Subject: Tracked reconnaissance robot with a sensor mast

Our search teams need a tracked robot that goes into streets and buildings ahead of them. It must watch by day and night, notice movement at its sides, range what it sees and report its own position. We expect to order three a year.

It has to pass clear openings 750 mm wide. With its sensors at any angle it must stay within 1,500 mm long and 1,600 mm high, which is the room in our van. The tail lift takes 250 kg. The main camera must look from at least 1.1 m above the ground, to see over window sills. It should turn at least 150° to each side, and aim from 35° below level to 80° above. Allow for another 0.5 kg on it later.

It should keep up with a walking team at 4 km/h and turn on the spot. It must climb stairs and banks of 30° for ten minutes, straddle rubble 100 mm high and survive driving off a 100 mm kerb. On level ground it must run for one hour at a mean draw of 600 W. Our chargers give 24 V at up to 15 A, and charging must not need tools.

It works outdoors in rain and dust, up to 35 °C, but never wades. The operator drives it by cable or by radio. Emergency stopping is to follow ISO 13850. If the radio link is lost, the robot must stop and hold on the slope while its sensors keep working. A dead robot must be recoverable with a rope.

You will have the usual shops for this trade: casting, welding, moulding, turning and milling, sheet work, printing, gear cutting, circuit boards, rubber goods and coating, with the normal suppliers of motors, batteries, sensors and radios.

---

**What the ground asks of the tracks**

I take 200 kg as the working mass. On a 30° bank the weight pulls back with 200 × 9.81 × sin 30° = 981 N, and rolling resistance at a tenth of the load adds 170 N. The track's cords run at a radius of 99 mm on the sprocket, so each side needs 1,151 / 2 × 0.099 = 57 N m.

Turning on the spot is harder. With 1 m of track on the ground, 560 mm between track centres and a friction of 0.7, each track must push 0.7 × 1,962 × 1.0 / 4 / 0.56 = 613 N. With rolling resistance that is about 70 N m. I therefore want 70 N m for a whole climb and twice that for short pulls.

A 100 mm drop puts 200 × 9.81 × 0.1 / 4 = 49 J into each corner.

**A hull that moves over its tracks**

A rigid chassis is the simplest, but its centre of gravity stays where it is when the robot tips over the top step. Outboard flipper arms would help, but the robot is 682 mm wide over its strut bolts. That leaves 34 mm a side in a 750 mm opening, too little for a tracked arm.

So the hull stands on a parallelogram of struts, 250 mm between pivots. They swing from 22° forward to 16° back, which moves the hull 163 mm. Two 3 kN actuators with self-locking screws push it. If the whole 200 kg lay on the struts at full lean on a 30° bank, they would need 1,962 × sin 52° / cos 22° = 1,670 N between them.

The struts are 12 mm steel plate in bronze bushes, on 16 mm pins of 42CrMo4. The inner struts have long eyes with two bushes each, which take the side load of a turn.

**Landing off the kerb**

Six twin road wheels a side sit in three bogies. The four end wheels take the blow, so each has a polyurethane spring of 230 N/mm. From 2 mm of preload to 21.6 mm of squeeze it absorbs ½ × 230 × (21.6² − 2²) = 53 J. Then the bogie meets the spring's guide pin, with the wheel about 28 mm up. The inner wheels rise to rubber pads.

The lower beams are S355 tube, 40 × 30 × 4. The strut sleeves cut through the tube's bottom wall, so a pair of 4 mm doublers bridges each one. A fully squeezed spring means about 3.15 kN on the end wheel. At a lever of 302 mm that gives 950 N m and about 194 MPa at the sleeve.

The lower eyes of the inner struts are the lowest parts between the tracks, 121 mm above the ground.

**Fitting the drive inside the track loop**

Between the hull's wall and the track's outer edge there are 169 mm. A flat motor with brake and encoder is 82 mm long. Set in line with the sprocket, it would leave 87 mm for reduction, bearings and sprocket. A worm gearbox turns the motor lengthwise, so it lies behind the sprocket inside the loop.

The gearbox gives 15:1. Three gears inside the hull carry the drive 162.5 mm forward to the sprocket and add 45/27, so the total is 25:1. The motor's 3.5 N m at 3,000 rpm becomes 3.5 × 25 × 0.8 = 70 N m at 120 rpm, and the track runs at 2 × 2π × 0.099 = 1.24 m/s. The gears are C45 in a case packed with grease.

The sprocket is an open lantern of sixteen bars. Web and bars are cut from one piece of aluminium and hard anodised. Acetal blocks carry the track's top run, and a screw at each idler sets the tension.

**Sensors at eye height**

A telescopic mast would pack lower, but 1.1 m of eye height and 1.6 m of van leave room for a fixed one. It needs no lift drive and no sliding seals. The mast is 40 mm square tube in a welded sleeve. Eight cleats pass per sprocket turn, so at full speed they shake it at 16 Hz. A brace to the electronics box and two stay lines stiffen it against that.

The head carries a colour camera, a thermal camera, two sideways radar modules and a video server. If all of its roughly 2 kg hung 100 mm from the tilt axis, it would need 2.0 N m. Another 0.5 kg at the camera's front adds 0.5 × 9.81 × 0.183 = 0.9 N m. The self-locking tilt drive gives 6 N m. The cable loops outside without a slip ring, which limits pan to 170° each way.

The nose has its own aimed camera and range finder, with thermal camera, radar and ultrasonic sensors below. An inertial unit and satellite antennas give position.

**Power low, electronics above**

Two 12 V, 55 Ah lead-acid batteries lie in the belly. They are heavy, 35 kg together, but the weight is low and they suit the chargers. Nominally they hold 1,320 Wh. At 60 % of that, a fair figure for a fast discharge, they give 790 Wh.

The box above has two tiers: fuses, contactor and motor driver below, computers above. Fans drive air through both. The battery, drive and earth leads from the hull pass one split entry frame in its floor, which opens to let the plugs through. Leads to mast and nose end in plugs on the front wall.

**Stopping without going blind**

The lid's stop button and the pendant's button break both channels of a safety relay. For radio work, a receiver that opens on a lost link takes the pendant's place. The relay drops the contactor and the spring-applied track brakes, while computers and sensors stay on. The drives that aim the cameras lie behind the contactor, so they stop too. Each brake holds 5 × 25 = 125 N m at the sprocket before gear friction, against 49 N m on a 30° bank. A hand release on each brake latches open for towing, and four shackles take the rope.

**Making three a year**

Three a year doesn't pay for casting dies or press tools. Hull, deck, box and brackets are laser-cut and folded 5052 sheet. The hull's walls get milled pilots after cutting, because they set the gear centres. Bogies, carriers and collar are milled 6061, and wheels and shafts are turned. Tyres are the exception: 28 a robot, 84 a year, justify simple two-part moulds. Track, gear motors, actuators, sensors and most electronics are bought.

**Order of assembly and service**

Beams, hull, mast and frames are welded and coated first. Bearings, drives, batteries and their leads go into the hull, then beams and tracks are fitted. Deck, mast and box follow, and the head and the outer cables come last.

Charging is through a socket on the right wall. Changing batteries is slow: the front plugs, the cable entry, the brace, the deck's tail and six screws reached through the track loops must come undone before box and deck lift off.

**Check against the brief**

- Width: met, 682 mm of 750 mm.
- Length: met, 1,347 mm of 1,500 mm with the hull fully forward and the nose camera 20° down.
- Height: met, 1,426 mm of 1,600 mm with the struts upright and the head at its highest.
- Mass: to be weighed. The estimate is about 217 kg, under the lift's 250 kg but above my working figure. The climb then needs 62 N m a side.
- Camera height (1,100 mm): met, 1,240 mm with the camera level and the hull at its lowest, and 1,130 mm when it looks 35° down.
- Aim (150° each way, 80° up, 35° down): met, 170° each way and 90° up. Down is 45°, held to 40° over the box by the controller.
- Extra 0.5 kg on the head: tilt torque met, 2.9 N m of 6 N m. The mast's natural frequency with it must be worked out against the cleats' 16 Hz, then tested.
- Day and night sight, movement at the sides, range, position, and driving by cable or radio: equipment is fitted for each, and its performance is to be tested.
- Speed (4 km/h): met, 4.5 km/h.
- Turning: to be tested. At 217 kg it needs about 76 N m a side, above the rated 70 N m but within the peak of 140 N m. How long the motors can give that must be worked out.
- 30° for ten minutes: pull met, 62 N m of 70 N m, with a motor rated for 15 minutes. Grip isn't shown: it takes a friction of tan 30° = 0.58, to be tested on wet ground. Stairs are to be tested: the track's front is nearly upright, so its cleats must grip the first step. If they slip, the front wheels must move back to slope it.
- Rubble (100 mm): met, 121 mm of clearance.
- Kerb: to be tested. At 217 kg, and with 28 mm of sinking as it lands, a corner brings about 68 J. That is more than the spring's 53 J, so the bogie meets the pin and the beam must take the rest, at an estimated 290 MPa of its 355 MPa. The welds there must be calculated before release.
- One hour at 600 W: met on paper, 1.3 hours with new batteries; cold and age are to be tested.
- Charging: met, 24 V and 15 A without tools. How the hull vents battery gas is still to be settled.
- Stopping and holding: brake torque met, 125 N m against 53 N m a side at 217 kg; the ISO 13850 functions are to be tested, and their performance level, at least c, calculated. The sensors stay on, but can't be aimed until the reset; I must ask the buyer if that will do.
- Rain, dust and 35 °C: to be tested. The box breathes through filters, so it isn't watertight; if spray gets in, the vents need hoods. Its heat balance comes first.
- Recovery by rope: to be tested, since towing turns the worm gears backwards. If they lock, the sprockets need a way to uncouple.

design.py (build123d, millimetres) builds the pieces and their assembly, and ends with product, the parts list, where each made piece names the folder of its shop programs. Part 1 of 6:

FILE: design.py
"""Tracked reconnaissance robot with sensor mast. x runs to the rear, the left side is -y, z is up."""

from collections import Counter
from itertools import accumulate
from math import acos, asin, atan2, copysign, cos, degrees, dist, hypot, pi, radians, sin, tan

from build123d import *


SIDES = LEFT, RIGHT = -1, 1
PITCH = {3: 0.5, 4: 0.7, 5: 0.8, 6: 1, 8: 1.25, 10: 1.5, 12: 1, 16: 1.5, 22: 1.5}  # fine threads from M12, on panel fittings
CLEAR = {3: 3.4, 4: 4.5, 5: 5.5, 6: 6.6, 8: 9, 10: 11, 12: 12.5, 16: 16.5, 22: 22.5}
EDGE, GRIP, SMALL_GRIP = 0.5, 0.025, 0.012  # lead-in chamfer; interference of a large and of a small bearing in aluminium
SHAFT_GRIP, BUSH_GRIP = 0.01, 0.04  # interference of a shaft in its bearing (m5) and of a sintered bush in its bore (s7)

# Tracks
TRACK_Y, TRACK_W, BAND = 280, 110, 9
CLEATS, CLEAT_H, CLEAT_FOOT, CLEAT_TOP = 38, 16, 38, 22
CORD, LUG_H, LUG_W, LUG_TIP_W = 2, 20, 52, 40  # two drive lugs to a cleat, at the pitch of the sprocket's bars along the cords
LUG_FLANK = [(22, -1), (20, LUG_H / 2), (6, LUG_H)]  # thickness at each depth: steep where the bars bear, relieved where they roll in

# Road wheels, idlers and bogies
WHEEL_D, WHEEL_RIM, WHEEL_W, WHEEL_GAP = 136, 112, 24, LUG_W + 4  # wheels, idlers and sprockets all guide the lugs in this gap
SPOKES, SPOKE_W, WINDOW_R, DISH_R, DISH = 8, 6, (22, 45), (15, 50), 5
IDLER_D, IDLER_RIM, IDLER_X = 194, 168, 380
IDLER_HOLES, IDLER_HOLE, IDLER_CIRCLE, IDLER_TURN = 5, 42, 102, 96
AXLE_Z = BAND + CLEAT_H + WHEEL_D / 2
BOGIE_X, BOGIE_ARM, BOGIE_W, BOGIE_H, BOGIE_BOSS = (-396, 0, 396), 104, 39, 40, 54
WHEEL_X = [x + arm for x in BOGIE_X for arm in (-BOGIE_ARM, BOGIE_ARM)]
AXLE_D, AXLE_BEARING, AXLE_BEARING_W, AXLE_COLLAR, AXLE_HALF = 20, 42, 12, 25, 39  # bearing 6004
BEARING_WEB, HUB_DEPTH = 36, 20
WHEEL_BACK = (WHEEL_GAP - BOGIE_W) / 2  # from the hub's nose to the rim
WHEEL_FACE = WHEEL_BACK + WHEEL_W
PIVOT_D, PIVOT_BUSH = 12, 16
STOP_PAD, STOP_SQUEEZE = (30, 30, 6), 1.5  # rubber buffers over the inner wheels
SPRING_D, SPRING_BORE, SPRING_FREE, SPRING_ARM, SPRING_PIN = 25, 10.5, 53, 66, (10, 30)

# Lower beams and struts
BEAM_W, BEAM_H, BEAM_WALL, BEAM_Z, BEAM_BEVEL = 40, 30, 4, 153, 60  # the ends are undercut for the springs
BEAM_L, BEAM_BOTTOM, BEAM_TOP = 2 * (BOGIE_X[2] + SPRING_ARM), BEAM_Z - BEAM_H / 2, BEAM_Z + BEAM_H / 2
SPRING_X, SPRING_Z = BEAM_L / 2, (AXLE_Z + BOGIE_H / 2, BEAM_TOP - BEAM_WALL)
DOUBLER_L, DOUBLER_T, DOUBLER_DROP = 120, 4, 30
CHEEK_T, CHEEK_W, CHEEK_DROP, CHEEK_TOP = 5, 70, 20, BEAM_TOP - BEAM_WALL - AXLE_Z
SADDLE_W, SADDLE_FOOT, SADDLE_PEAK, SADDLE_RIDGE, COVER_T = 108, 80, 131, (-4, 38), 4  # the end bogies hang in closed saddles; the rear one tapers over the actuator's eye
STRUT_X, STRUT_Z, STRUT_L, STRUT_W, STRUT_T, LEAN = (-198, 198), 142, 250, 42, 12, 16
LEAN_RANGE = (-16, 22)  # from upright, forward is positive
STRUT_Y = (175, 327)
TOP_X = [x - STRUT_L * sin(radians(LEAN)) for x in STRUT_X]
TOP_Z = STRUT_Z + STRUT_L * cos(radians(LEAN))
PIN_D, PIN_BUSH, PIN_FROM, PIN_GROOVE, CLIP_T, PLAY = 16, 20, 130, 12, 1.3, 0.5
BAR_D, BAR_HALF = 30, STRUT_Y[0] - STRUT_T / 2 - PLAY
CROSS_PIN, CROSS_PIN_AT = 6, 14  # spring pin through bar and pivot pin, from the pivot pin's inner end
BLOCK_L, BLOCK_Y, BLOCK_DROP, BLOCK_NOTCH, BLOCK_SCREW_Y = 104, (228, 332), 16, 24, 311
BLOCK_HOLE, BLOCK_HOLE_AT, BLOCK_HOLE_DEPTH = 6, (26, 93), 14
BLOCK_RELIEF = (21, 62)  # the front blocks are undercut for the gearboxes
BOSS_D, BOSS_BUSH_L, BOSS_Y = 28, 16, (BAR_HALF + PLAY, BLOCK_Y[0] - PLAY)  # the long eyes of the inner struts bear the hull's side load
SLEEVE_D, SLEEVE_SCREW_Y, SLEEVE_Y = 22, 240, (BLOCK_Y[0], STRUT_Y[1] - STRUT_T / 2 - PLAY)
PIN_TO, LARGE_WASHER = STRUT_Y[1] + STRUT_T / 2 + PLAY, (24, 8.4, 2)  # ISO 7093

# Actuators that shift the hull
RAM_FOOT, RAM_EYE = (-405, 230), (412, 200)
RAM_D, RAM_TUBE, ROD_D, ROD_L, EYE_W = 50, 555, 25, 420, 20
RAM_L = dist(RAM_FOOT, RAM_EYE)
RAM_SLOPE = degrees(atan2(RAM_EYE[1] - RAM_FOOT[1], RAM_EYE[0] - RAM_FOOT[0]))
RAM_BAR_D, RAM_PIN_FROM = 40, 231  # the bar runs out to both eyes, so that the short pins bear the full thrust
RAM_BAR_HALF, RAM_CLIP_Y = TRACK_Y - EYE_W / 2 - PLAY, TRACK_Y + EYE_W / 2 + PLAY

# Hull
HULL_Y, HULL_T, HULL_BEND, BELLY_T = 160, 6, 9, 4
DECK_Z, DECK_T, DECK_HALF = 430, 3, 212
NOSE_X, NOSE_LIP_Z, TAIL_X, TAIL_LIP_Z = -625, 288, 447, 312
KEEL = [(-618, 280), (-420, 176), (280, 176), (440, 314)]
WALL_Y, FLOOR_Z = HULL_Y + HULL_T, KEEL[1][1] + BELLY_T
BOW_Z, NOSE_SEAL, FOOT_SEAL, FOOT_GAP = 310, (6, 15), 3, 2  # foam strips, squeezed by a third, close the hull at the bow and round the mast's foot
TAIL_T, TAIL_HALF, TAIL_SCREWS = 4, 185, [*[(85 * k, 326) for k in range(-2, 3)], (-90, 415), (90, 415)]
SHACKLES, SHACKLE_LUG, BOND_SCREW = [(-616, 262), (425, 284)], 32, (-49, 299)
BOW_WIRE, BOW_R, BOW_DROP, BOW_EYE = 10, 19, 26, 22
FLANGE_Y, TRAY_SCREW_X, FOOT_SCREW_X, STAY_X = 194, (-560, -480), (-395, -290), -598
BOX_SCREW_X = (-190, 40, 400)  # from below, so that box and deck lift off whole above the batteries
GROMMET, GROMMET_D = (-40, 355), 40  # it seals round each lead
PHASES = ("phase u", "phase v", "phase w")
GROMMET_LEADS = dict(zip(PHASES, ((8, -10, 6), (8, 0, 12), (8, 10, 6)))) | {"encoder": (5, -10, -6), "brake": (5, 10, -6), "actuator": (7, 0, -12)}  # diameter and place
# Every lead between hull and box passes a split cable entry frame, which opens to let the leads out with their plugs when the box is lifted
ENTRY_X, ENTRY, ENTRY_FLANGE, ENTRY_H, ENTRY_SCREW_Y, ENTRY_RUN = 175, (30, 196), 9, 20, 115, (394, 484)  # the leads run straight between these heights
ENTRY_LEADS = {"plus": (12, 0, -86), "minus": (12, 0, -68), "charge": (5, 0, -52), "left encoder": (5, 0, -40), "right encoder": (5, 0, -30), "bond": (4, 0, -14),
               **{f"{side} {phase}": (8, 7 * s, 6 + 16 * k) for s, side in zip(SIDES, ("left", "right")) for k, phase in enumerate(PHASES)},
               "left actuator": (7, 0, 56), "right actuator": (7, 0, 67), "left brake": (5, 0, 78), "right brake": (5, 0, 87)}  # diameter and place
FLOOR_DRAINS, DRAIN = [(-240, 0), (425, 0)], 5  # the box drains into the hull

# Track drive
DRIVE_X, DRIVE_Z = -525, 338
RING_T, RING_BORE, CAGE_PINS, CAGE_CIRCLE, CAGE_PIN, CAGE_HOLE, CAGE_SEAT = 6, 144, 16, 176, 12, 12.2, 4
CAGE_SPOKES, CAGE_SPOKE_W, CAGE_WINDOW_R, WEB_T = 6, 14, (49, 80), 10
RING_Y, WEB_Y = (TRACK_Y - WHEEL_GAP / 2 - RING_T, 326), TRACK_Y + WHEEL_GAP / 2
CAGE_Y = (RING_Y[0] + RING_T - CAGE_SEAT, RING_Y[1])
HUB_D, HUB_PILOT, HUB_FLANGE, HUB_CIRCLE, HUB_SCREWS = 96, 50, 6, 74, 6
SHAFT_D, SHAFT_MIDDLE, SHAFT_BEARING, SHAFT_BEARING_W = 25, 31, 52, 15  # bearing 6205
BEARING_Y, SEAL_Y, SEAL_W, SEAL_BORE, SHAFT_SLEEVE_L = (161, 247), 263, 7, 35, 10
HOUSING_D, HOUSING_PILOT, HOUSING_FLANGE, HOUSING_T, HOUSING_CIRCLE = 66, 70, 106, 10, 88
MODULE, GEAR_TEETH, MIDDLE_TEETH, PINION_TEETH, GEAR_W, GEAR_HUB, MESH, BACKLASH = 2.5, 45, 29, 27, 25, 44, 4, 0.15
GEAR_HOLES, GEAR_HOLE, GEAR_HOLE_CIRCLE = 6, 22, 73  # they lighten the large gear
KEY, KEY_GRIP, HUB_L = (8, 7, 45), 0.02, 48  # DIN 6885, seat P9: 50 MPa on the flank at rated torque and 100 at peak
KEYWAY_DEPTHS = {8: (4, 3.3), 2: (1.2, 1)}  # DIN 6885, in shaft and hub, by the key's width
STUD_D, STUD_COLLAR, STUD_BEARING, STUD_BEARING_W, STUD_RING_T = 15, 21, 35, 11, 1.5  # bearing 6202
CASE_R, CASE_HALF, CASE_CORNER, CASE_WALL, CASE_RIM, CASE_T, DOME_BORE = 63, 43, 11, 5, 17, 6, 50  # the gears run in grease
WORM_RATIO, WORM_OFFSET, GEARBOX_R, GEARBOX_H, GEARBOX_HALF = 15, 50, 60, 144, 43  # worm gearbox size 50: 120 x 144 x 86
GEARBOX_PILOT, GEARBOX_FLANGE, GEARBOX_CIRCLE, INPUT_AT, INPUT_FLANGE = 70, 104, 88, 62, 105  # the motor sits straight on the worm's shaft
MOTOR_Y, MOTOR_D, MOTOR_L, BRAKE_D, BRAKE_L, ENCODER_D, ENCODER_L = 240, 110, 56, 84, 18, 44, 8  # a flat motor with a flat brake
MOTOR_RIBS, RIB_PITCH, RIB_GAP, RIB_DEPTH, ROTOR_D, SHIELD_T = 6, 8, 4, 4, 68, 6
MIDDLE_AT = MODULE * (GEAR_TEETH + MIDDLE_TEETH) / 2
CENTRES = MIDDLE_AT + MODULE * (MIDDLE_TEETH + PINION_TEETH) / 2
(MIDDLE_X, MIDDLE_Z), (PINION_X, PINION_Z) = [(DRIVE_X + r * cos(radians(MESH)), DRIVE_Z + r * sin(radians(MESH))) for r in (MIDDLE_AT, CENTRES)]
MOTOR_X, MOTOR_Z = PINION_X + INPUT_AT, PINION_Z - WORM_OFFSET
SHAFT_SLEEVE_Y = (BEARING_Y[0] - SHAFT_SLEEVE_L, BEARING_Y[1] + SHAFT_BEARING_W)
GEAR_HUB_Y, HUB_Y = (SHAFT_SLEEVE_Y[0] - HUB_L, SHAFT_SLEEVE_Y[0]), (SHAFT_SLEEVE_Y[1] + SHAFT_SLEEVE_L, WEB_Y + WEB_T + HUB_FLANGE)
GEAR_Y = GEAR_HUB_Y[1] - GEAR_W
SHAFT_Y = (GEAR_HUB_Y[0] + PLAY, HUB_Y[1] - PLAY)
KEY_Y = (GEAR_HUB_Y[1] - KEY[2] / 2 - PLAY, HUB_Y[0] + KEY[2] / 2 + PLAY)
CASE_FLOOR_Y, DOME_Y = GEAR_Y - STUD_RING_T - PLAY, GEAR_HUB_Y[0] - 13
CASE_SCREWS = [(x, s * y) for x, y in ((-52, 52), (80, 54), (CENTRES + 54, 25)) for s in SIDES]  # along and across the line of centres
WASHER_D, WASHER_T = 34, 4
TRACK_TOP = DRIVE_Z + IDLER_D / 2

# Tensioners
POST_X, POST_FOOT_X, POST_H, POST_ARM, JACK_X = (188, 248), 330, 40, 30, (43, 55)
POST_BOLT_X, CARRIER_BOLT_X, CARRIER_X = (203, 312), (133, 233), 88
SLACKEN, TAKE_UP, JACK_L = 30, 30, 90  # travel of the idler, forward and back
POST_Y = TRACK_Y - BOGIE_W / 2

# Batteries
BATTERY, BATTERY_X, TIE_X, CLAMP = (138, 229, 211), (-140, 2), (-225, 87), 20
BATTERY_GAP, BATTERY_PAD = 4, (100, 20, 6)  # round and between the blocks, which are sold at +-2 and swell; foam pads take up the gap
PAN_T, PAN_H, TIE_L = 2, 30, 250
BATTERY_Z = FLOOR_Z + PAN_T

# Electronics box
SHEET, BOX_X, BOX_HALF = 2, (-258, 445), 211
TIER_Z, SEAM, RIM_Z, LID_Z, SKIRT_Z, LID_GAP = 578, 2, 673, 679, 657, 3
BOX_MIDDLE, BOX_INSIDE = sum(BOX_X) / 2, (BOX_X[1] - BOX_X[0] - 2 * SHEET, 2 * (BOX_HALF - SHEET))
LEDGE, LEDGE_SCREW_AT, SIDE_LEDGE_SCREWS, END_LEDGE_SCREWS = 20, 10, (-300, -100, 100, 300), (-70, 70)  # ledges of angle carry the seam's gasket all round
LEDGE_GAP, RIVET_PITCH = 1.5, 112  # each is riveted to its own wall and ends short of the next; sealant fills the gaps
LEDGE_RIVETS, END_LEDGE_RIVETS = [RIVET_PITCH * k for k in range(-3, 4)], (-170, -90, 90, 170)  # the end wall's heads pass beside the mast brace
LEDGE_RIVET_DROP, CORNER_RIVET_Z = 11, 449
VENT_X, VENT_Z, VENT_T, FAN_X, FAN, FAN_T, FAN_HOLES = (-250, -40), 497, 1.5, -104, 120, 25, 105
VENT_SCREW_X, BREATHER_X, BREATHER_D = -242, -205, 60
FLOOR_FAN, FLOOR_FAN_HOLES, FLOOR_FANS = 60, 50, [(-110, 0), (335, -65)]  # fresh air goes up between the computers and down onto the motor driver
LID_GASKET, TIER_GASKET, SEAM_SPACER = 6, 3, 8  # both foams are squeezed by a third
STAY_AT, STAY_Y, STAY_FOOT_H, STAY_RIVET_AT = -231, (-150, 120), 13, (18, 30)  # a telescopic friction stay holds the lid and ends its travel
STAY_TUBE, STAY_ROD, STAY_PISTON, STAY_PIN = (12, 235), 7, (9, 20), 5
HINGE_X, HINGE_Y, HINGE_Z, KNUCKLES, KNUCKLE_L, LID_OPEN = 62, 220, 652, 15, 42, 110
LEAF_T, KNUCKLE_D, HINGE_PIN = 2, 8, 4
CATCH_X, CATCH_Z = (-88, 268), 622
STOP_AT, PATCH_AT, PATCH, PATCH_TURN = (78, -160), (170, 6), (48, 30, 10), 15
SWITCH_X, LAMP_X, SWITCH_Z, SWITCH_BODY = 48, 125, 517, (70, 36)
REAR_PLUGS, REAR_CAP, PENDANT_SOCKET, RADIO_GLANDS = [(-177, 499), (-177, 464)], (-47, 505), (9, 503), [(-110, 625), (114, 625)]
SERVICE_PLUG, EARTH_SCREW = (176, 522), (66, 455)
FRONT_PLUGS = [(165, 540), (165, 500), (165, 460), (-165, 540), (-165, 500), (-165, 460)]
PLATE_X, PLATE_HALF, PLATE_T, ISOLATOR_H = (-235, 420), 170, 3, 15
ISOLATORS = [(x, y) for x in (-205, -5, 205, 395) for y in (-150, 150)]
PLATE_Z = DECK_Z + SHEET + ISOLATOR_H + PLATE_T
UPPER_Z = TIER_Z + SEAM + SHEET
RISER, RISER_L, RISER_W = (120, 0), 190, 180  # way between the tiers for cables, air and a hand at the fuses
FIN_H = 8  # of the fins or terminal studs on a unit
# Bought units as (length, width, height) and their places
LOWER_UNITS = {
    "Motor driver": ((140, 130, 40), [(305, -65)]),
    "Contactor": ((80, 64, 72), [(275, 36)]),
    "Main fuse": ((56, 100, 36), [(122, 5)]),
    "Safety relay": ((120, 98, 23), [(278, 120)]),
    "Actuator driver": ((70, 80, 30), [(375, 70)]),
    "Controller": ((170, 80, 80), [(20, -95)]),
    "Fuse block": ((90, 50, 34), [(30, 10)]),
    "Converter 12 V": ((160, 90, 45), [(-135, 70)]),
    "Converter 5 V": ((100, 60, 30), [(-145, -50)]),
}
UPPER_UNITS = {
    "Computer": ((220, 160, 56), [(-110, -112), (-110, 112)]),
    "Ethernet switch": ((140, 100, 34), [(300, 130)]),
    "Video capture": ((110, 80, 30), [(150, -145)]),
    "Head driver": ((90, 60, 30), [(120, 140)]),
    "Sensor terminals": ((50, 130, 34), [(270, -10)]),
    "Stop receiver": ((110, 70, 28), [(360, -155)]),
}
LINK_AT = (400, 165)  # the link plug is parked here while the pendant is in use
BOARD, BOARD_AT, BOARD_T, BOARD_INSET, STANDOFF = (120, 70), (70, 120), 1.6, 5, 12
TERMINALS = {"supply": (-30, -1), "heartbeat": (-10, -1), "stop relay": (10, -1), "release": (30, -1), "contactor": (0, 1), "left brake": (20, 1), "right brake": (40, 1)}

# Antenna frame
FRAME_X, FRAME_TUBE, FRAME_Z, FRAME_T = 496, 25, (595, 847), 3
FRAME_SCREWS = [(400, 642), (412, 606), (430, 624)]
PANEL_Z, PANEL_WINDOW = (700, 835), (-85, 110, 738, 812)
ROD_AERIAL_Y, ROD_AERIAL_H = 78, 194
LEFT_RADIO, LEFT_RADIO_AT = (34, 80, 104), (-140, 785)
RIGHT_RADIO, RIGHT_RADIO_AT = (50, 86, 104), (163, 776)
IMU, IMU_Y, IMU_Z, IMU_CAP = 54, -125, (696, 716, 784, 808), 48  # heights of base, housing and cap
FRAME_BACK, FRAME_TIE_Z, PANEL_SLOT = FRAME_X + FRAME_TUBE / 2, 748, (30, 56, 4, -170, 763)

# Mast and head
MAST, MAST_WALL, MAST_SLEEVE, SLEEVE_WALL = 40, 2, 45, 2.4  # the tube is dressed to slide into its sleeve before welding
BRACE, BRACE_Z, BRACE_SCREW_Y = (140, 28, 8), 598, (-56, -34, 34, 56)
MAST_X = BOX_X[0] - BRACE[2] - MAST_SLEEVE / 2
FOOT_X, FOOT_T = (-422, BOX_X[0] - FOOT_GAP), 6
SLEEVE_TOP, MAST_Z, MAST_HOLES, MAST_LEAD_Z = 830, (720, 1062), (945, 961, 977), 878
TILT_LEAD_X, TILT_LEAD_Z, LEAD_HOLE, TIE_Z, COLUMN_TIE_Z = 10, 1140, 12, (855, 895, 911), 1116
COLLAR, COLLAR_T, SPIGOT, SPIGOT_H, EYE_AT = 80, 12, 35.7, 44, (-30, 31)
PAN_STOP_R, PAN_STOP_D, PAN_STOP_L, PAN_LUG = 34, 5, 20, 6  # a lug on the spindle meets this pin just past the range
SPINDLE_D, SPINDLE_BEARING, SPINDLE_BEARING_W, PAN_SHAFT, PAN_SCREWS = 15, 24, 5, 8, 27  # lower bearing 6802
NECK_D, NECK_BEARING, NECK_BEARING_W, SPINDLE_SLIP = 35, 47, 7, 0.03  # upper bearing 6807; the spindle slips into both bearings, in retaining compound
PAN_KEY, PAN_RING, PAN_RING_AT = (2, 2, 18), (17.2, 14.3, 1), 1.4  # the ring under the lower bearing holds the spindle down
TILT_BOX, TILT_CAN, TILT_ENCODER = (40, 58), (31, 52), (28, 16)  # a stock worm gear motor: its box stands in the column's fork, and its motor hangs inside
TILT_SHAFT, TILT_FLAT, TILT_SCREW_X, TILT_HUB, TILT_HUB_FLANGE = 8, 3, 12, 16, (30, 4)  # a flange hub is locked on the flat of each end of its shaft
CUP_D, CUP_BORE, CUP_DEPTH, CUP_FLOOR = 32, 29, 31, 4  # the spindle is hollow, and its plug takes the tilt motor's end
COLLAR_Z = MAST_Z[1] + COLLAR_T
COLUMN_Z, PLUG_SCREW_Z, TILT_Z, TILT = (1079, 1176), (1086, 1094), 1192, 4  # the pan drive lies inside the mast
PLUG_H, PLUG_SCREW_AT, PAN_PILOT_H, PAN_FLANGE_T = 21, 13.5, 2, 8  # the column stands on the spindle's shoulder, over a square plug
PAN_RANGE, TILT_RANGE = 170, (-45, 90)
YOKE_HALF, YOKE_TOP, YOKE_X, YOKE_SCREW, THIN = 32, 31, (-112, 44), 11, 3
TRAY_X, TRAY_HALF, TRAY_H, BACK_H = (-195, 62), 74, 34, 76
TRAY_SCREWS, LANE_Y = [(x, y) for x in (-100, -28) for y in (-9, 9)], 42
ZOOM, ZOOM_X, ZOOM_LENS, HOOD_L, HOOD_T = 48, (-156, -66), (40, 18), 52, 1.5  # the cameras look forward, the thermal one on the left
CORE, CORE_X, CORE_LENS = 46, (-124, -72), (42, 26)
DOPPLER, DOPPLER_X, DOPPLER_LENS, DOPPLER_UP = (40, 36, 62), -38, 26, 46  # a radar module looks over each side of the tray
SERVER, SERVER_X = (48, 124, 58), 14
HEAD_PLUGS, BACK_SCREWS = [(-38, 80), (54, 52)], [(-55, 50), (20, 50)]
BLUE_X, BLUE_Z, BLUE, HANGER_T = -420, 990, (60, 66, 28), 5
RED, RED_LID, RED_X, STRAP_Z, STRAP_W = (76, 230, 195), 24, -372, 568, 28
HOLD_DOWN_W, WEBBING, HOOK_Z, SADDLE = 25, 1.5, 20, (120, 64, 20)  # tray, hold-down and saddle of the sensor battery

# Nose
STAND_X, STAND_HALF, STAND_Z, STAND_FOOT, SHELF_X = (-612, -436), 70, 560, (62, 96), (-587, -500)
HOOP_D, HOOP_R, RAIL_D, RAIL_Z = 10, 25, 6, (482,)
STAND_SCREWS = [(x, y) for x in (-575, -470) for y in (-87, 87)]
THERMAL_X, THERMAL_D, THERMAL_Z, THERMAL_SCREW_X = (-690, -545), 92, 486, (-600, -560)
RADAR, RADAR_Z, RADAR_WINDOW, RADAR_SCREW_Y = (36, 172, 92), 358, (138, 80), 78
RADAR_SNOUT, RADAR_SLOT, RADAR_LENS = 34, (112, 14, 2, 0, 24), (30, -10)
STRIP, STRIP_AT, STRIP_PITCH = (14, 84, 20), (92, 412), 22
SONARS = [(106, 382), (106, 326), (-112, 388)]
NOSE_LEAD, JUNCTION, JUNCTION_AT = (-465, -40), (50, 40, 24), (-520, 25)  # cable way and junction box of the nose sensors
NOSE_GROMMET_D, NOSE_LEADS = 32, {"sensors": (7, 6, 0), "thermal": (5, -5, 0)}
AIM_X, AIM_Z, AIM, SERVO_H, HORN_T, HORN_SCREW, TILT_SERVO_HALF = -555, 626, 10, 30, 6, 9, 20
AIM_PAN, AIM_RANGE = 55, (-20, 40)
HORN_Z = STAND_Z + SERVO_H + HORN_T
CRADLE_Y, CRADLE_TOP, CRADLE_X = (-TILT_SERVO_HALF - HORN_T - THIN, 30), 33, (-100, 62)
CAMERA_SCREWS, SERVER_SCREWS, FINDER_SCREWS = [(-85, 0), (-45, 0)], [(20, 5), (48, 5)], [(-88, 0), (-64, 0)]
CAMERA_D, FINDER, FINDER_X = 44, (38, 56, 10), (-132, -34)
CAMERA_STRAP_X = FINDER_X[1] - STRAP_W
DISC_AT, DISC_D, DISC_Z, DISC_H = (-520, -245), 164, 470, 44
PENDANT, PENDANT_AT, PENDANT_TURN = (120, 240, 78), (522, 585), 39

# Half sections of the turned pieces, as (diameter, z)
SEAT, AXLE_SEAT, SHAFT_SEAT = BOGIE_W / 2 - AXLE_BEARING_W, AXLE_BEARING - GRIP, SHAFT_BEARING - GRIP
JOURNAL = SHAFT_D + SHAFT_GRIP
AXLE_END = [(AXLE_COLLAR, SEAT), (AXLE_D + SHAFT_GRIP, SEAT), (AXLE_D + SHAFT_GRIP, BOGIE_W / 2), (AXLE_D - 0.04, BOGIE_W / 2 + 1), (AXLE_D - 0.04, AXLE_HALF - EDGE), (AXLE_D - 1, AXLE_HALF)]
HUB_BORE = [(CLEAR[8], HUB_DEPTH), (AXLE_D, HUB_DEPTH), (AXLE_D, EDGE), (AXLE_D + 1, 0)]
SHAFT_OUTSIDE = [(SHAFT_D - 1, SHAFT_Y[0]), (SHAFT_D - 0.03, SHAFT_Y[0] + EDGE), (SHAFT_D - 0.03, BEARING_Y[0] - 1), (JOURNAL, BEARING_Y[0]),
                 (JOURNAL, BEARING_Y[0] + SHAFT_BEARING_W), (SHAFT_MIDDLE, BEARING_Y[0] + SHAFT_BEARING_W), (SHAFT_MIDDLE, BEARING_Y[1]), (JOURNAL, BEARING_Y[1]),
                 (JOURNAL, HUB_Y[0]), (SHAFT_D - 0.03, HUB_Y[0] + 1), (SHAFT_D - 0.03, SHAFT_Y[1] - EDGE), (SHAFT_D - 1, SHAFT_Y[1])]
HOUSING_OUTSIDE = [(HOUSING_PILOT - 1, BEARING_Y[0]), (HOUSING_PILOT - 0.05, BEARING_Y[0] + EDGE), (HOUSING_PILOT - 0.05, WALL_Y), (HOUSING_FLANGE, WALL_Y),
                   (HOUSING_FLANGE, WALL_Y + HOUSING_T), (HOUSING_D, WALL_Y + HOUSING_T), (HOUSING_D, SEAL_Y + SEAL_W - 1), (HOUSING_D - 2, SEAL_Y + SEAL_W)]
HOUSING_INSIDE = [(SHAFT_BEARING + 1, SEAL_Y + SEAL_W), (SHAFT_SEAT, SEAL_Y + SEAL_W - EDGE), (SHAFT_SEAT, BEARING_Y[1] - 0.3), (46, BEARING_Y[1] - 0.3),
                  (46, BEARING_Y[0] + SHAFT_BEARING_W), (SHAFT_SEAT, BEARING_Y[0] + SHAFT_BEARING_W), (SHAFT_SEAT, BEARING_Y[0] + EDGE), (SHAFT_BEARING + 1, BEARING_Y[0])]
HUB_OUTSIDE = [(HUB_PILOT - 2, HUB_Y[0]), (HUB_PILOT - 0.2, HUB_Y[0] + 1), (HUB_PILOT - 0.2, WEB_Y + WEB_T), (HUB_D, WEB_Y + WEB_T), (HUB_D, HUB_Y[1] - 1), (HUB_D - 2, HUB_Y[1])]
SHAFT_SLEEVE_END = [(SEAL_BORE - 2, 0), (SEAL_BORE, 1)]  # its face meets only the bearing's inner ring
STUD_OUTSIDE = [(STUD_D - 1, CASE_FLOOR_Y - CASE_T + 1), (STUD_D - 0.02, CASE_FLOOR_Y - CASE_T + 1 + EDGE), (STUD_D - 0.02, GEAR_HUB_Y[1]), (STUD_COLLAR, GEAR_HUB_Y[1]),
                (STUD_COLLAR, HULL_Y), (STUD_D - 0.02, HULL_Y), (STUD_D - 0.02, WALL_Y - PLAY - EDGE), (STUD_D - 1, WALL_Y - PLAY)]
MIDDLE_SEAT = [(STUD_BEARING + 1, 0), (STUD_BEARING - SMALL_GRIP, EDGE), (STUD_BEARING - SMALL_GRIP, STUD_BEARING_W), (30, STUD_BEARING_W)]
SPINDLE_FOOT = PAN_PILOT_H + PLAY - COLLAR_T - SPIGOT_H
SPINDLE_GROOVE = (SPINDLE_FOOT + PAN_RING_AT, SPINDLE_FOOT + PAN_RING_AT + PAN_RING[2] + 0.1)
SPINDLE_OUTSIDE = [(SPINDLE_D - 1, SPINDLE_FOOT), (SPINDLE_D - SPINDLE_SLIP, SPINDLE_FOOT + EDGE), (SPINDLE_D - SPINDLE_SLIP, -CUP_DEPTH - CUP_FLOOR), (CUP_D - 1, -CUP_DEPTH - CUP_FLOOR),
                   (CUP_D, EDGE - CUP_DEPTH - CUP_FLOOR), (CUP_D, -NECK_BEARING_W - EDGE), (NECK_D - 1, -NECK_BEARING_W - EDGE), (NECK_D - SPINDLE_SLIP, -NECK_BEARING_W),
                   (NECK_D - SPINDLE_SLIP, 0), (NECK_D + 3, 0), (NECK_D + 3, 1)]

UP, DOWN = (Align.CENTER, Align.CENTER, Align.MIN), (Align.CENTER, Align.CENTER, Align.MAX)
WAYS = {"+x": (1, 0, 0), "-x": (-1, 0, 0), "+y": (0, 1, 0), "-y": (0, -1, 0), "+z": (0, 0, 1), "-z": (0, 0, -1)}


# ---------------------------------------------------------------- places and common features

def at(x, y, z, way="+z"):
    """A place whose z points along way; where that is level, its y points up."""
    return Location(Plane((x, y, z), x_dir=(1, 0, 0) if way[1] == "z" else Vector(0, 0, 1).cross(Vector(WAYS[way])), z_dir=WAYS[way]))


def outward(side, x, y, z, angle=None):
    """A place on one side, y from the middle, whose z points outward; angle aims its x, from the rear upward."""
    place = at(x, side * y, z, "+y" if side > 0 else "-y")
    return place if angle is None else place * Rot(0, 0, 180 - angle if side > 0 else angle)


def inward(side, x, y, z, angle=None):
    return outward(-side, x, -y, z, angle)


def circle_of(count, d, start=0.0, x=0.0, y=0.0):
    return [(x + d / 2 * cos(radians(start + k * 360 / count)), y + d / 2 * sin(radians(start + k * 360 / count))) for k in range(count)]


def corners(length, width):
    return [(x * length / 2, y * width / 2) for x in SIDES for y in SIDES]


def unit_screws(size, x=0, y=0):
    return [(x + s * (size[0] / 2 - 10), y + s * (size[1] / 2 - 10)) for s in SIDES]


def block(x0, x1, y0, y1, z0, z1, mode=Mode.ADD):
    with Locations(((x0 + x1) / 2, (y0 + y1) / 2, (z0 + z1) / 2)):
        Box(abs(x1 - x0), abs(y1 - y0), abs(z1 - z0), mode=mode)


def boss(d, height, *places):
    with Locations(*places):
        Cylinder(d / 2, height, align=UP)


def holes(d, depth, *places):
    with Locations(*places):
        Cylinder(d / 2, depth, align=DOWN, mode=Mode.SUBTRACT)


def blind_threads(d, depth, *places):
    """Tapped holes, with the core drilled three pitches further."""
    holes(d, depth, *places)
    holes(round(d - PITCH[d], 1), depth + 3 * PITCH[d], *places)


def half_section(profile):
    with BuildSketch(Plane.XZ) as section:
        Polygon(*[(d / 2, z) for d, z in profile], align=None)
    return section.sketch


def turned(profile):
    revolve(half_section(profile), Axis.Z)


def outline(points, radius=0):
    with BuildSketch() as shape:
        Polygon(*points, align=None)
        if radius:
            fillet(shape.vertices(), radius)
    return shape.sketch


def rounded(length, width, radius, x=0, y=0):
    with BuildSketch() as shape, Locations((x, y)):
        RectangleRounded(length, width, radius)
    return shape.sketch


def folded(points, t, r):
    """The section of a folded sheet: one face runs through points, the other lies t to their left; r is the inside radius."""
    line = [Vector(*p) for p in points]
    left = [(b - a).normalized().rotate(Axis.Z, 90) for a, b in zip(line, line[1:])]
    other = [p + (m + n) * (t / (1 + m.dot(n))) for p, m, n in zip(line, [left[0], *left], [*left, left[-1]])]
    with BuildSketch() as section:
        Polygon(*[(p.X, p.Y) for p in line + other[::-1]], align=None)
        for k in range(1, len(line) - 1):
            outer, inner = (line[k], other[k]) if left[k - 1].cross(left[k]).Z > 0 else (other[k], line[k])
            fillet(section.vertices().sort_by_distance(outer)[0], r + t)
            fillet(section.vertices().sort_by_distance(inner)[0], r)
    return section.sketch


def along_x(sketch, x0, x1, mode=Mode.ADD):
    """Extrudes a sketch of (y, z)."""
    extrude(Plane.YZ.offset(x0) * sketch, x1 - x0, dir=(1, 0, 0), mode=mode)


def along_y(sketch, y0, y1, mode=Mode.ADD):
    """Extrudes a sketch of (x, z)."""
    extrude(Plane.XZ.offset(-y0) * sketch, y1 - y0, dir=(0, 1, 0), mode=mode)


def along_z(sketch, z0, z1, mode=Mode.ADD):
    extrude(Plane.XY.offset(z0) * sketch, z1 - z0, dir=(0, 0, 1), mode=mode)


def tray(x0, x1, half, height, t):
    """A pan folded up from z = 0 on four sides, its corners butted."""
    # Corners and their reliefs are welded shut from outside before painting; the beads aren't drawn
    along_x(folded([(-half, height), (-half, 0), (half, 0), (half, height)], t, t), x0 + 2 * t, x1 - 2 * t)
    along_y(folded([(x0, height), (x0, 0), (x1, 0), (x1, height)], t, t), 2 * t - half, half - 2 * t)
    for s in SIDES:
        block(x0, x1, s * half, s * (half - t), 3 * t, height)
    for x in (x0, x1 - t):
        block(x, x + t, t + 0.3 - half, half - t - 0.3, 3 * t, height)


def keyway_top(bore, key):
    return bore / 2 + KEYWAY_DEPTHS[key[0]][1]


def keyway(bore, key, z0, z1):
    block(0, keyway_top(bore, key), -key[0] / 2, key[0] / 2, z0, z1, Mode.SUBTRACT)


def key_outline(key, x=0, grip=0):
    with BuildSketch() as shape, Locations((0, x)):
        SlotOverall(key[2], key[0] - grip, rotation=90)
    return shape.sketch


def key_seat(d, key):
    return d / 2 - KEYWAY_DEPTHS[key[0]][0]


def gear_outline(teeth):
    """Involute teeth of 20 degrees, the first on +x."""
    pitch = MODULE * teeth / 2
    base, root, tip = pitch * cos(radians(20)), pitch - 1.25 * MODULE, pitch + MODULE

    def involute(r):
        angle = acos(min(base / r, 1))
        return tan(angle) - angle

    def flank(k, way, r):
        angle = 2 * pi * k / teeth + way * ((pi * MODULE / 2 - BACKLASH) / (2 * pitch) + involute(pitch) - involute(r))
        return r * cos(angle), r * sin(angle)

    with BuildSketch() as shape:
        with BuildLine():
            for k in range(teeth):
                ThreePointArc(*[flank(k, -1, r) for r in (root, pitch - MODULE / 3, tip)])
                RadiusArc(flank(k, -1, tip), flank(k, 1, tip), -tip)
                ThreePointArc(*[flank(k, 1, r) for r in (tip, pitch - MODULE / 3, root)])
                RadiusArc(flank(k, 1, root), flank(k + 1, -1, root), -root)
        make_face()
    return shape.sketch


def hexagon(across):
    with BuildSketch() as shape:
        RegularPolygon(across / 2, 6, major_radius=False)
    return shape.sketch


# ---------------------------------------------------------------- standard parts

ACROSS = {4: 7, 5: 8, 6: 10, 8: 13, 10: 16, 12: 18, 16: 24, 22: 28}
CLINCH = {4: (5.4, 7.9, 2), 6: (8.7, 11, 4)}  # shank, body, height
SOCKET = {3: 2, 4: 2.5, 5: 3, 6: 4, 8: 5, 10: 6}


def make_button_screw(d, length):
    head, height = {3: 5.7, 4: 7.6, 5: 9.5, 6: 10.5, 8: 14}[d], 0.55 * d
    with BuildPart() as screw:
        turned([(0, -length), (d, -length), (d, 0), (head, 0), (head, 0.3 * height), (0.55 * head, height), (0, height)])
        along_z(hexagon(SOCKET[d]), 0.3 * height, height, Mode.SUBTRACT)
    return screw.part


def make_cap_screw(d, length):
    with BuildPart() as screw:
        boss({3: 5.5, 5: 8.5}[d], d, (0, 0))
        boss(d, length, (0, 0, -length))
        along_z(hexagon(0.8 * d), d / 2, d, Mode.SUBTRACT)
    return screw.part


def make_hex_bolt(d, length):
    with BuildPart() as bolt:
        along_z(hexagon(ACROSS[d]), 0, {8: 5.3, 10: 6.4}[d])
        boss(d, length, (0, 0, -length))
    return bolt.part


def make_set_screw(d, length):
    with BuildPart() as screw:
        turned([(0, -length), (0.7 * d, -length), (d, 0.15 * d - length), (d, 0), (0, 0)])
        along_z(hexagon(d / 2), -d / 2, 0, Mode.SUBTRACT)
    return screw.part


def make_nut(d, height):
    with BuildPart() as nut:
        along_z(hexagon(ACROSS[d]), 0, height)
        holes(d, height, (0, 0, height))
    return nut.part


def make_ring(outside, bore, height):
    with BuildPart() as ring:
        turned([(bore, 0), (outside, 0), (outside, height), (bore, height)])
    return ring.part


def make_spring_pin(length):
    """ISO 8752, as it sits in its hole."""
    with BuildPart() as pin:
        turned([(3.6, 0), (CROSS_PIN - 1, 0), (CROSS_PIN + 0.04, 1.2), (CROSS_PIN + 0.04, length - 1.2), (CROSS_PIN - 1, length), (3.6, length)])
        block(0, CROSS_PIN, -0.3, 0.3, 0, length, Mode.SUBTRACT)
    return pin.part


def make_rod(d, length):
    with BuildPart() as rod:
        boss(d, length, (0, 0))
    return rod.part


def make_tie_rod():
    with BuildPart() as rod:
        boss(8, TIE_L, (0, 0, -TIE_L))
    return rod.part


def make_clinch_nut(d):
    shank, body, height = CLINCH[d]
    with BuildPart() as nut:
        turned([(d, -0.9), (shank, -0.9), (shank, 0), (body, 0), (body, height), (d, height)])
    return nut.part


def make_e_clip():
    with BuildPart() as clip:
        turned([(PIN_GROOVE, 0), (23, 0), (23, CLIP_T), (PIN_GROOVE, CLIP_T)])
        block(0, 12, -5.1, 5.1, 0, CLIP_T, Mode.SUBTRACT)
    return clip.part


def make_shoulder_screw():
    """ISO 7379, 12 x M10."""
    length = BEAM_W + 2 * CHEEK_T
    with BuildPart() as screw:
        turned([(0, -length - 16), (10, -length - 16), (10, -length), (PIVOT_D - 0.03, -length), (PIVOT_D - 0.03, 0), (18, 0), (18, 8), (16, 9), (0, 9)])
        along_z(hexagon(6), 4, 9, Mode.SUBTRACT)
    return screw.part


def make_key(key):
    with BuildPart() as bar:
        along_x(key_outline(key), 0, key[1])
    return bar.part


def make_eye_bolt():
    with BuildPart() as eye:
        turned([(0, -10), (6, -10), (6, 0), (15, 0), (15, 3), (8, 6), (0, 6)])
        with Locations((0, 0, 14)):
            Torus(9, 2.5, rotation=(90, 0, 0))
    return eye.part


JAW, BOW_HALF = HULL_T / 2 + PLAY, HULL_T / 2 + PLAY + BOW_WIRE


def make_shackle():
    """The bow hangs from the origin; its pin lies along z."""
    with BuildPart() as bow:
        with BuildLine(Plane.YZ) as path:
            CenterArc((-BOW_DROP, 0), BOW_R, 30, 300)
        with BuildSketch(Plane(path.line @ 0, z_dir=path.line % 0)):
            Circle(BOW_WIRE / 2)
        sweep(path=path.line)
        boss(BOW_EYE, BOW_WIRE, (0, 0, JAW), (0, 0, -BOW_HALF))
        holes(BOW_EYE - 2, BOW_WIRE, (0, 0, BOW_HALF + BOW_WIRE))
        holes(10.3, 2 * BOW_WIRE, (0, 0, 2 * BOW_WIRE))
        holes(10, 2 * BOW_WIRE, (0, 0, 0))
    return bow.part


def make_rivet(grip):
    with BuildPart() as rivet:
        turned([(0, -grip - 2.4), (4, -grip - 1.7), (7, -grip), (4, -grip), (4, 0), (7, 0), (4, 1.7), (0, 2.4)])
    return rivet.part


def make_grommet(d, t, leads):
    """Closed but for a hole for each lead, given as (diameter, x, y)."""
    with BuildPart() as grommet:
        turned([(0, -2), (d, -2), (d + 2, 0), (d, 0), (d, t), (d + 6, t), (d + 6, t + 2), (0, t + 2)])
        for lead, x, y in leads:
            holes(lead + 0.2, t + 4, (x, y, t + 2))
    return grommet.part


def make_edging(length, width, t):
    """Rubber lining of a cable way in a sheet of thickness t."""
    with BuildPart() as edging:
        for proud, z0, z1 in ((1, -2, 0), (0, 0, t), (3, t, t + 2)):
            along_z(rounded(length + 2 * proud, width + 2 * proud, 12 + proud), z0, z1)
        along_z(rounded(length - 4, width - 4, 10), -2, t + 2, Mode.SUBTRACT)
    return edging.part


# ---------------------------------------------------------------- tracks and wheels

TRACK_WHEELS = [(DRIVE_X, DRIVE_Z, IDLER_D / 2), (WHEEL_X[0], AXLE_Z, WHEEL_D / 2), (WHEEL_X[-1], AXLE_Z, WHEEL_D / 2), (IDLER_X, DRIVE_Z, IDLER_D / 2)]


def track_wraps():
    """Each wheel that the track wraps, with the directions of its radius where the track meets and leaves it."""
    leaves = [(atan2(b[1] - a[1], b[0] - a[0]) - acos((a[2] - b[2]) / dist(a[:2], b[:2])) - 2) % (2 * pi) + 2
              for a, b in zip(TRACK_WHEELS, TRACK_WHEELS[1:] + TRACK_WHEELS[:1])]
    return list(zip(TRACK_WHEELS, [leaves[-1] - 2 * pi, *leaves], leaves))


def on_wheel(wheel, angle, height):
    return wheel[0] + (wheel[2] + height) * cos(angle), wheel[1] + (wheel[2] + height) * sin(angle)


def track_loop(height):
    wraps = track_wraps()
    with BuildSketch() as loop:
        with BuildLine():
            for (wheel, meets, leaves), (following, _, _) in zip(wraps, wraps[1:] + wraps[:1]):
                ThreePointArc(*[on_wheel(wheel, angle, height) for angle in (meets, (meets + leaves) / 2, leaves)])
                Line(on_wheel(wheel, leaves, height), on_wheel(following, leaves, height))
        make_face()
    return loop.sketch


def track_places(count):
    """Places on the track's inner face, evenly spaced along its cords, with y pointing out of the loop."""
    wraps = track_wraps()
    arcs = [(wheel[2] + CORD) * (leaves - meets) for wheel, meets, leaves in wraps]
    runs = [dist(on_wheel(a[0], a[2], 0), on_wheel(b[0], a[2], 0)) for a, b in zip(wraps, wraps[1:] + wraps[:1])]
    starts = [0, *accumulate(a + r for a, r in zip(arcs, runs))]
    places = []
    for k in range(count):
        length = k * starts[-1] / count + radians(MESH) * (IDLER_D / 2 + CORD)  # in step with the sprocket's bars
        i = sum(length >= s for s in starts) - 1
        wheel, meets, _ = wraps[i]
        angle = meets + min(length - starts[i], arcs[i]) / (wheel[2] + CORD)
        places.append(Location(on_wheel(wheel, angle, 0), degrees(angle) - 90) * Pos(-max(length - starts[i] - arcs[i], 0), 0))
    return places


def make_track():
    with BuildSketch() as cleat:
        Polygon((-CLEAT_FOOT / 2, BAND / 2), (CLEAT_FOOT / 2, BAND / 2), (CLEAT_TOP / 2, BAND + CLEAT_H), (-CLEAT_TOP / 2, BAND + CLEAT_H), align=None)
        fillet(cleat.vertices().group_by(Axis.Y)[-1], 12)
    with BuildSketch() as tread:
        add(track_loop(BAND))
        with Locations(*track_places(CLEATS)):
            add(cleat.sketch)
        add(track_loop(0), mode=Mode.SUBTRACT)
    with BuildPart() as lug:
        along_z(outline([(s * t / 2, -depth) for s in SIDES for t, depth in LUG_FLANK[::s]]), -LUG_W / 2, LUG_W / 2)
        along_x(outline([(-depth, s * w / 2) for s in SIDES for w, depth in [(LUG_W, -1), (LUG_W, LUG_H / 4), (LUG_TIP_W, LUG_H)][::s]]), -LUG_H, LUG_H, Mode.INTERSECT)
    with BuildPart() as track:
        along_y(tread.sketch, -TRACK_W / 2, TRACK_W / 2)
        with Locations(*[Plane.XZ.location * place for place in track_places(2 * CLEATS)]):
            add(lug.part)
    return track.part


def wheel_outside(rim):
    return [(AXLE_COLLAR + 1, 0), (AXLE_COLLAR + 1, 2), (AXLE_COLLAR + 11, WHEEL_BACK), (rim - 1, WHEEL_BACK), (rim, WHEEL_BACK + EDGE), (rim, WHEEL_FACE - EDGE), (rim - 1, WHEEL_FACE)]


def spoke_window(radii, spokes, width, corner):
    with BuildSketch() as window:
        Circle(radii[1])
        Circle(radii[0], mode=Mode.SUBTRACT)
        apex, spread = width / 2 / sin(pi / spokes), WHEEL_RIM * tan(pi / spokes)
        Polygon((apex, 0), (apex + WHEEL_RIM, -spread), (apex + WHEEL_RIM, spread), align=None, mode=Mode.INTERSECT)
        fillet(window.vertices(), corner)
    return window.sketch


def wheel_window():
    return spoke_window(WINDOW_R, SPOKES, SPOKE_W, 4.5)


def make_road_wheel():
    floor = WHEEL_FACE - DISH
    with BuildSketch() as windows, PolarLocations(0, SPOKES):
        add(wheel_window())
    with BuildPart() as wheel:
        turned(wheel_outside(WHEEL_RIM) + [(2 * DISH_R[1], WHEEL_FACE), (2 * DISH_R[1], floor), (CLEAR[8], floor)] + HUB_BORE)
        along_z(windows.sketch, WHEEL_BACK, floor, Mode.SUBTRACT)
    return wheel.part


def make_idler_wheel():
    floor = WHEEL_FACE - DISH
    with BuildPart() as wheel:
        turned(wheel_outside(IDLER_RIM) + [(2 * DISH_R[0], WHEEL_FACE), (2 * DISH_R[0], floor), (CLEAR[8], floor)] + HUB_BORE)
        holes(IDLER_HOLE, WHEEL_FACE, *[(x, y, WHEEL_FACE) for x, y in circle_of(IDLER_HOLES, IDLER_CIRCLE, IDLER_TURN)])
    return wheel.part


def make_tyre(d, rim):
    with BuildPart() as tyre:
        turned([(rim + 0.1, 0), (d, 0), (d, WHEEL_W), (rim + 0.1, WHEEL_W)])
        fillet([e for e in tyre.edges().filter_by(GeomType.CIRCLE) if e.radius > d / 2 - 1], 4)
    return tyre.part


def make_road_tyre():
    return make_tyre(WHEEL_D, WHEEL_RIM)


def make_idler_tyre():
    return make_tyre(IDLER_D, IDLER_RIM)


def make_axle():
    with BuildPart() as axle:
        turned([(0, -AXLE_HALF), *[(d, -z) for d, z in AXLE_END[::-1]], *AXLE_END, (0, AXLE_HALF)])
        blind_threads(8, 16, at(0, 0, AXLE_HALF), at(0, 0, -AXLE_HALF, "-z"))
    return axle.part

def bearing_seats(*places):
    """Two 6004 bearings, one from each face, with a web between them."""
    half = [(BEARING_WEB, SEAT), (AXLE_SEAT, SEAT), (AXLE_SEAT, BOGIE_W / 2 - EDGE), (AXLE_BEARING + 1, BOGIE_W / 2), (0, BOGIE_W / 2)]
    with BuildPart(mode=Mode.PRIVATE) as seats:
        turned([(d, -z) for d, z in half[::-1]] + half)
    with Locations(*places):
        add(seats.part, mode=Mode.SUBTRACT)


def bogie_outline():
    with BuildSketch() as shape:
        Rectangle(2 * BOGIE_ARM, BOGIE_H)
        with Locations((-BOGIE_ARM, 0), (BOGIE_ARM, 0)):
            Circle(BOGIE_BOSS / 2)
        fillet([v for v in shape.vertices() if abs(abs(v.Y) - BOGIE_H / 2) < 0.01], 12)
    return shape.sketch


def make_bogie():
    with BuildPart() as bogie:
        along_z(bogie_outline(), -BOGIE_W / 2, BOGIE_W / 2)
        bearing_seats((-BOGIE_ARM, 0), (BOGIE_ARM, 0))
        holes(PIVOT_BUSH, BOGIE_W, (0, 0, BOGIE_W / 2))
    return bogie.part


def carrier_outline():
    with BuildSketch() as shape:
        with Locations(((CARRIER_X - IDLER_X) / 2, 0)):
            RectangleRounded(IDLER_X - CARRIER_X, POST_H, 4)
        Circle(BOGIE_BOSS / 2)
        fillet([v for v in shape.vertices() if abs(abs(v.Y) - POST_H / 2) < 0.01 and v.X > -BOGIE_BOSS], 12)
    return shape.sketch


def carrier_slot(bolt_x):
    with BuildSketch() as slot, Locations((bolt_x + (SLACKEN - TAKE_UP) / 2 - IDLER_X, 0)):
        SlotCenterToCenter(SLACKEN + TAKE_UP, CLEAR[10])
    return slot.sketch


def make_idler_carrier():
    with BuildPart() as carrier:
        along_z(carrier_outline(), -BOGIE_W / 2, BOGIE_W / 2)
        for x in CARRIER_BOLT_X:
            along_z(carrier_slot(x), -BOGIE_W / 2, BOGIE_W / 2, Mode.SUBTRACT)
        bearing_seats((0, 0))
    return carrier.part


def post_outline():
    """Seen from above, from the hull's wall outward: a long foot, the post, and an arm for the carrier and its jack screw."""
    face, jack = POST_Y - WALL_Y, TRACK_Y + 14 - WALL_Y
    back, relief = face - POST_ARM, face - 10
    with BuildSketch() as shape:
        Polygon((POST_X[0], 0), (POST_FOOT_X, 0), (POST_FOOT_X, POST_ARM), (POST_X[1], POST_ARM), (POST_X[1], face), (CARRIER_X + 8, face), (CARRIER_X - 12, relief), (JACK_X[1], relief),
                (JACK_X[1], jack), (JACK_X[0], jack), (JACK_X[0], back), (POST_X[0], back), align=None)
        rounds = [(POST_FOOT_X, POST_ARM), (POST_X[1], POST_ARM), (CARRIER_X - 12, relief), (JACK_X[1], relief), (JACK_X[0], back), (POST_X[0], back)]
        fillet([shape.vertices().sort_by_distance((x, y, 0))[0] for x, y in rounds], 9)
    return shape.sketch


def make_tensioner_post():
    with BuildPart() as post:
        along_z(post_outline(), -POST_H / 2, POST_H / 2)
        blind_threads(10, 21, *[at(x, 0, 0, "-y") for x in POST_BOLT_X], *[at(x, POST_Y - WALL_Y, 0, "+y") for x in CARRIER_BOLT_X])
        holes(10, JACK_X[1] - JACK_X[0], at(JACK_X[0], TRACK_Y - WALL_Y, 0, "-x"))
    return post.part


# ---------------------------------------------------------------- lower beams and struts

def box_tube(width, height, wall, radius):
    with BuildSketch() as section:
        RectangleRounded(width, height, radius)
        if radius > wall:
            RectangleRounded(width - 2 * wall, height - 2 * wall, radius - wall, mode=Mode.SUBTRACT)
        else:
            Rectangle(width - 2 * wall, height - 2 * wall, mode=Mode.SUBTRACT)
    return section.sketch


def make_lower_beam():
    over = BEAM_H * tan(radians(BEAM_BEVEL))
    with BuildPart() as beam:
        along_x(box_tube(BEAM_W, BEAM_H, BEAM_WALL, BEAM_WALL), -BEAM_L / 2 - over, BEAM_L / 2 + over)
        along_y(outline([(s * (BEAM_L / 2 + up * over), up * BEAM_H) for s in SIDES for up in SIDES[::s]]), -BEAM_W, BEAM_W, Mode.INTERSECT)
        holes(SLEEVE_D + 0.2, BEAM_W, *[at(x, BEAM_W / 2, STRUT_Z - BEAM_Z, "+y") for x in STRUT_X])
        holes(CLEAR[6], BEAM_WALL, *[(s * SPRING_X, 0, BEAM_H / 2) for s in SIDES])
    return beam.part


def make_beam_doubler():
    """About the sleeve; it is welded to the beam's side all round."""
    top, bottom = BEAM_TOP - BEAM_WALL - STRUT_Z, BEAM_BOTTOM + BEAM_WALL - STRUT_Z
    half = [(SLEEVE_D - 2, -DOUBLER_DROP), (DOUBLER_L / 2, bottom), (DOUBLER_L / 2, top)]
    with BuildPart() as doubler:
        along_z(outline([(s * x, z) for s in SIDES for x, z in half[::s]], 8), -DOUBLER_T / 2, DOUBLER_T / 2)
        holes(SLEEVE_D + 0.2, DOUBLER_T, (0, 0, DOUBLER_T / 2))
    return doubler.part


def make_beam_sleeve():
    with BuildPart() as sleeve:
        turned([(PIN_D, 0), (SLEEVE_D, 0), (SLEEVE_D, SLEEVE_Y[1] - SLEEVE_Y[0]), (PIN_D, SLEEVE_Y[1] - SLEEVE_Y[0])])
        holes(3, SLEEVE_D / 2, at(0, SLEEVE_D / 2, SLEEVE_SCREW_Y - SLEEVE_Y[0], "+y"))
    return sleeve.part


def make_bogie_cheek():
    with BuildPart() as cheek:
        along_z(rounded(CHEEK_W, CHEEK_TOP + CHEEK_DROP, 6, 0, (CHEEK_TOP - CHEEK_DROP) / 2), -CHEEK_T / 2, CHEEK_T / 2)
        holes(PIVOT_D, CHEEK_T, (0, 0, CHEEK_T / 2))
    return cheek.part


ROD_HOLE = (RAM_EYE[0] - BOGIE_X[2], RAM_EYE[1] - AXLE_Z)


def saddle_cheek(top):
    """About the bogie's pivot: it widens from its foot to the beam, and ends in the points of top."""
    half = [(SADDLE_FOOT / 2, -CHEEK_DROP), (SADDLE_W / 2, CHEEK_DROP)]
    along_z(outline([*[(-x, z) for x, z in half[::-1]], *half, *top], 6), -CHEEK_T / 2, CHEEK_T / 2)
    holes(PIVOT_D, CHEEK_T, (0, 0, CHEEK_T / 2))


def make_front_cheek():
    with BuildPart() as cheek:
        saddle_cheek([(s * SADDLE_W / 2, BEAM_TOP + CHEEK_T / 2 - AXLE_Z) for s in SIDES[::-1]])
    return cheek.part


def make_rod_cheek():
    with BuildPart() as cheek:
        saddle_cheek([(SADDLE_W / 2, BEAM_TOP - AXLE_Z), *[(x, SADDLE_PEAK) for x in SADDLE_RIDGE[::-1]], (-SADDLE_W / 2, BEAM_Z - AXLE_Z)])
        holes(PIVOT_D, CHEEK_T, (*ROD_HOLE, CHEEK_T / 2))
    return cheek.part


def make_saddle_cover():
    """Back and roof of the rear saddle, about the bogie's pivot; it lies inside the cheeks' edges, which leaves a corner for the weld."""
    inset, (front, rear) = COVER_T / 2, SADDLE_RIDGE
    back = [(SADDLE_W / 2 - inset, BEAM_TOP + inset - AXLE_Z), (rear - inset, SADDLE_PEAK - inset), (front + inset, SADDLE_PEAK - inset)]
    with BuildPart() as cover:
        along_y(folded(back, COVER_T, 1.5 * COVER_T), -BEAM_W / 2, BEAM_W / 2)
    return cover.part


def make_saddle_cap():
    with BuildPart() as cap:
        along_z(rounded(SADDLE_W - CHEEK_T, BEAM_W, 2), 0, CHEEK_T)
    return cap.part


def make_beam_cap():
    with BuildPart() as cap:
        along_z(rounded(CHEEK_W, BEAM_W - 2 * BEAM_WALL, 3), 0, CHEEK_T)
    return cap.part
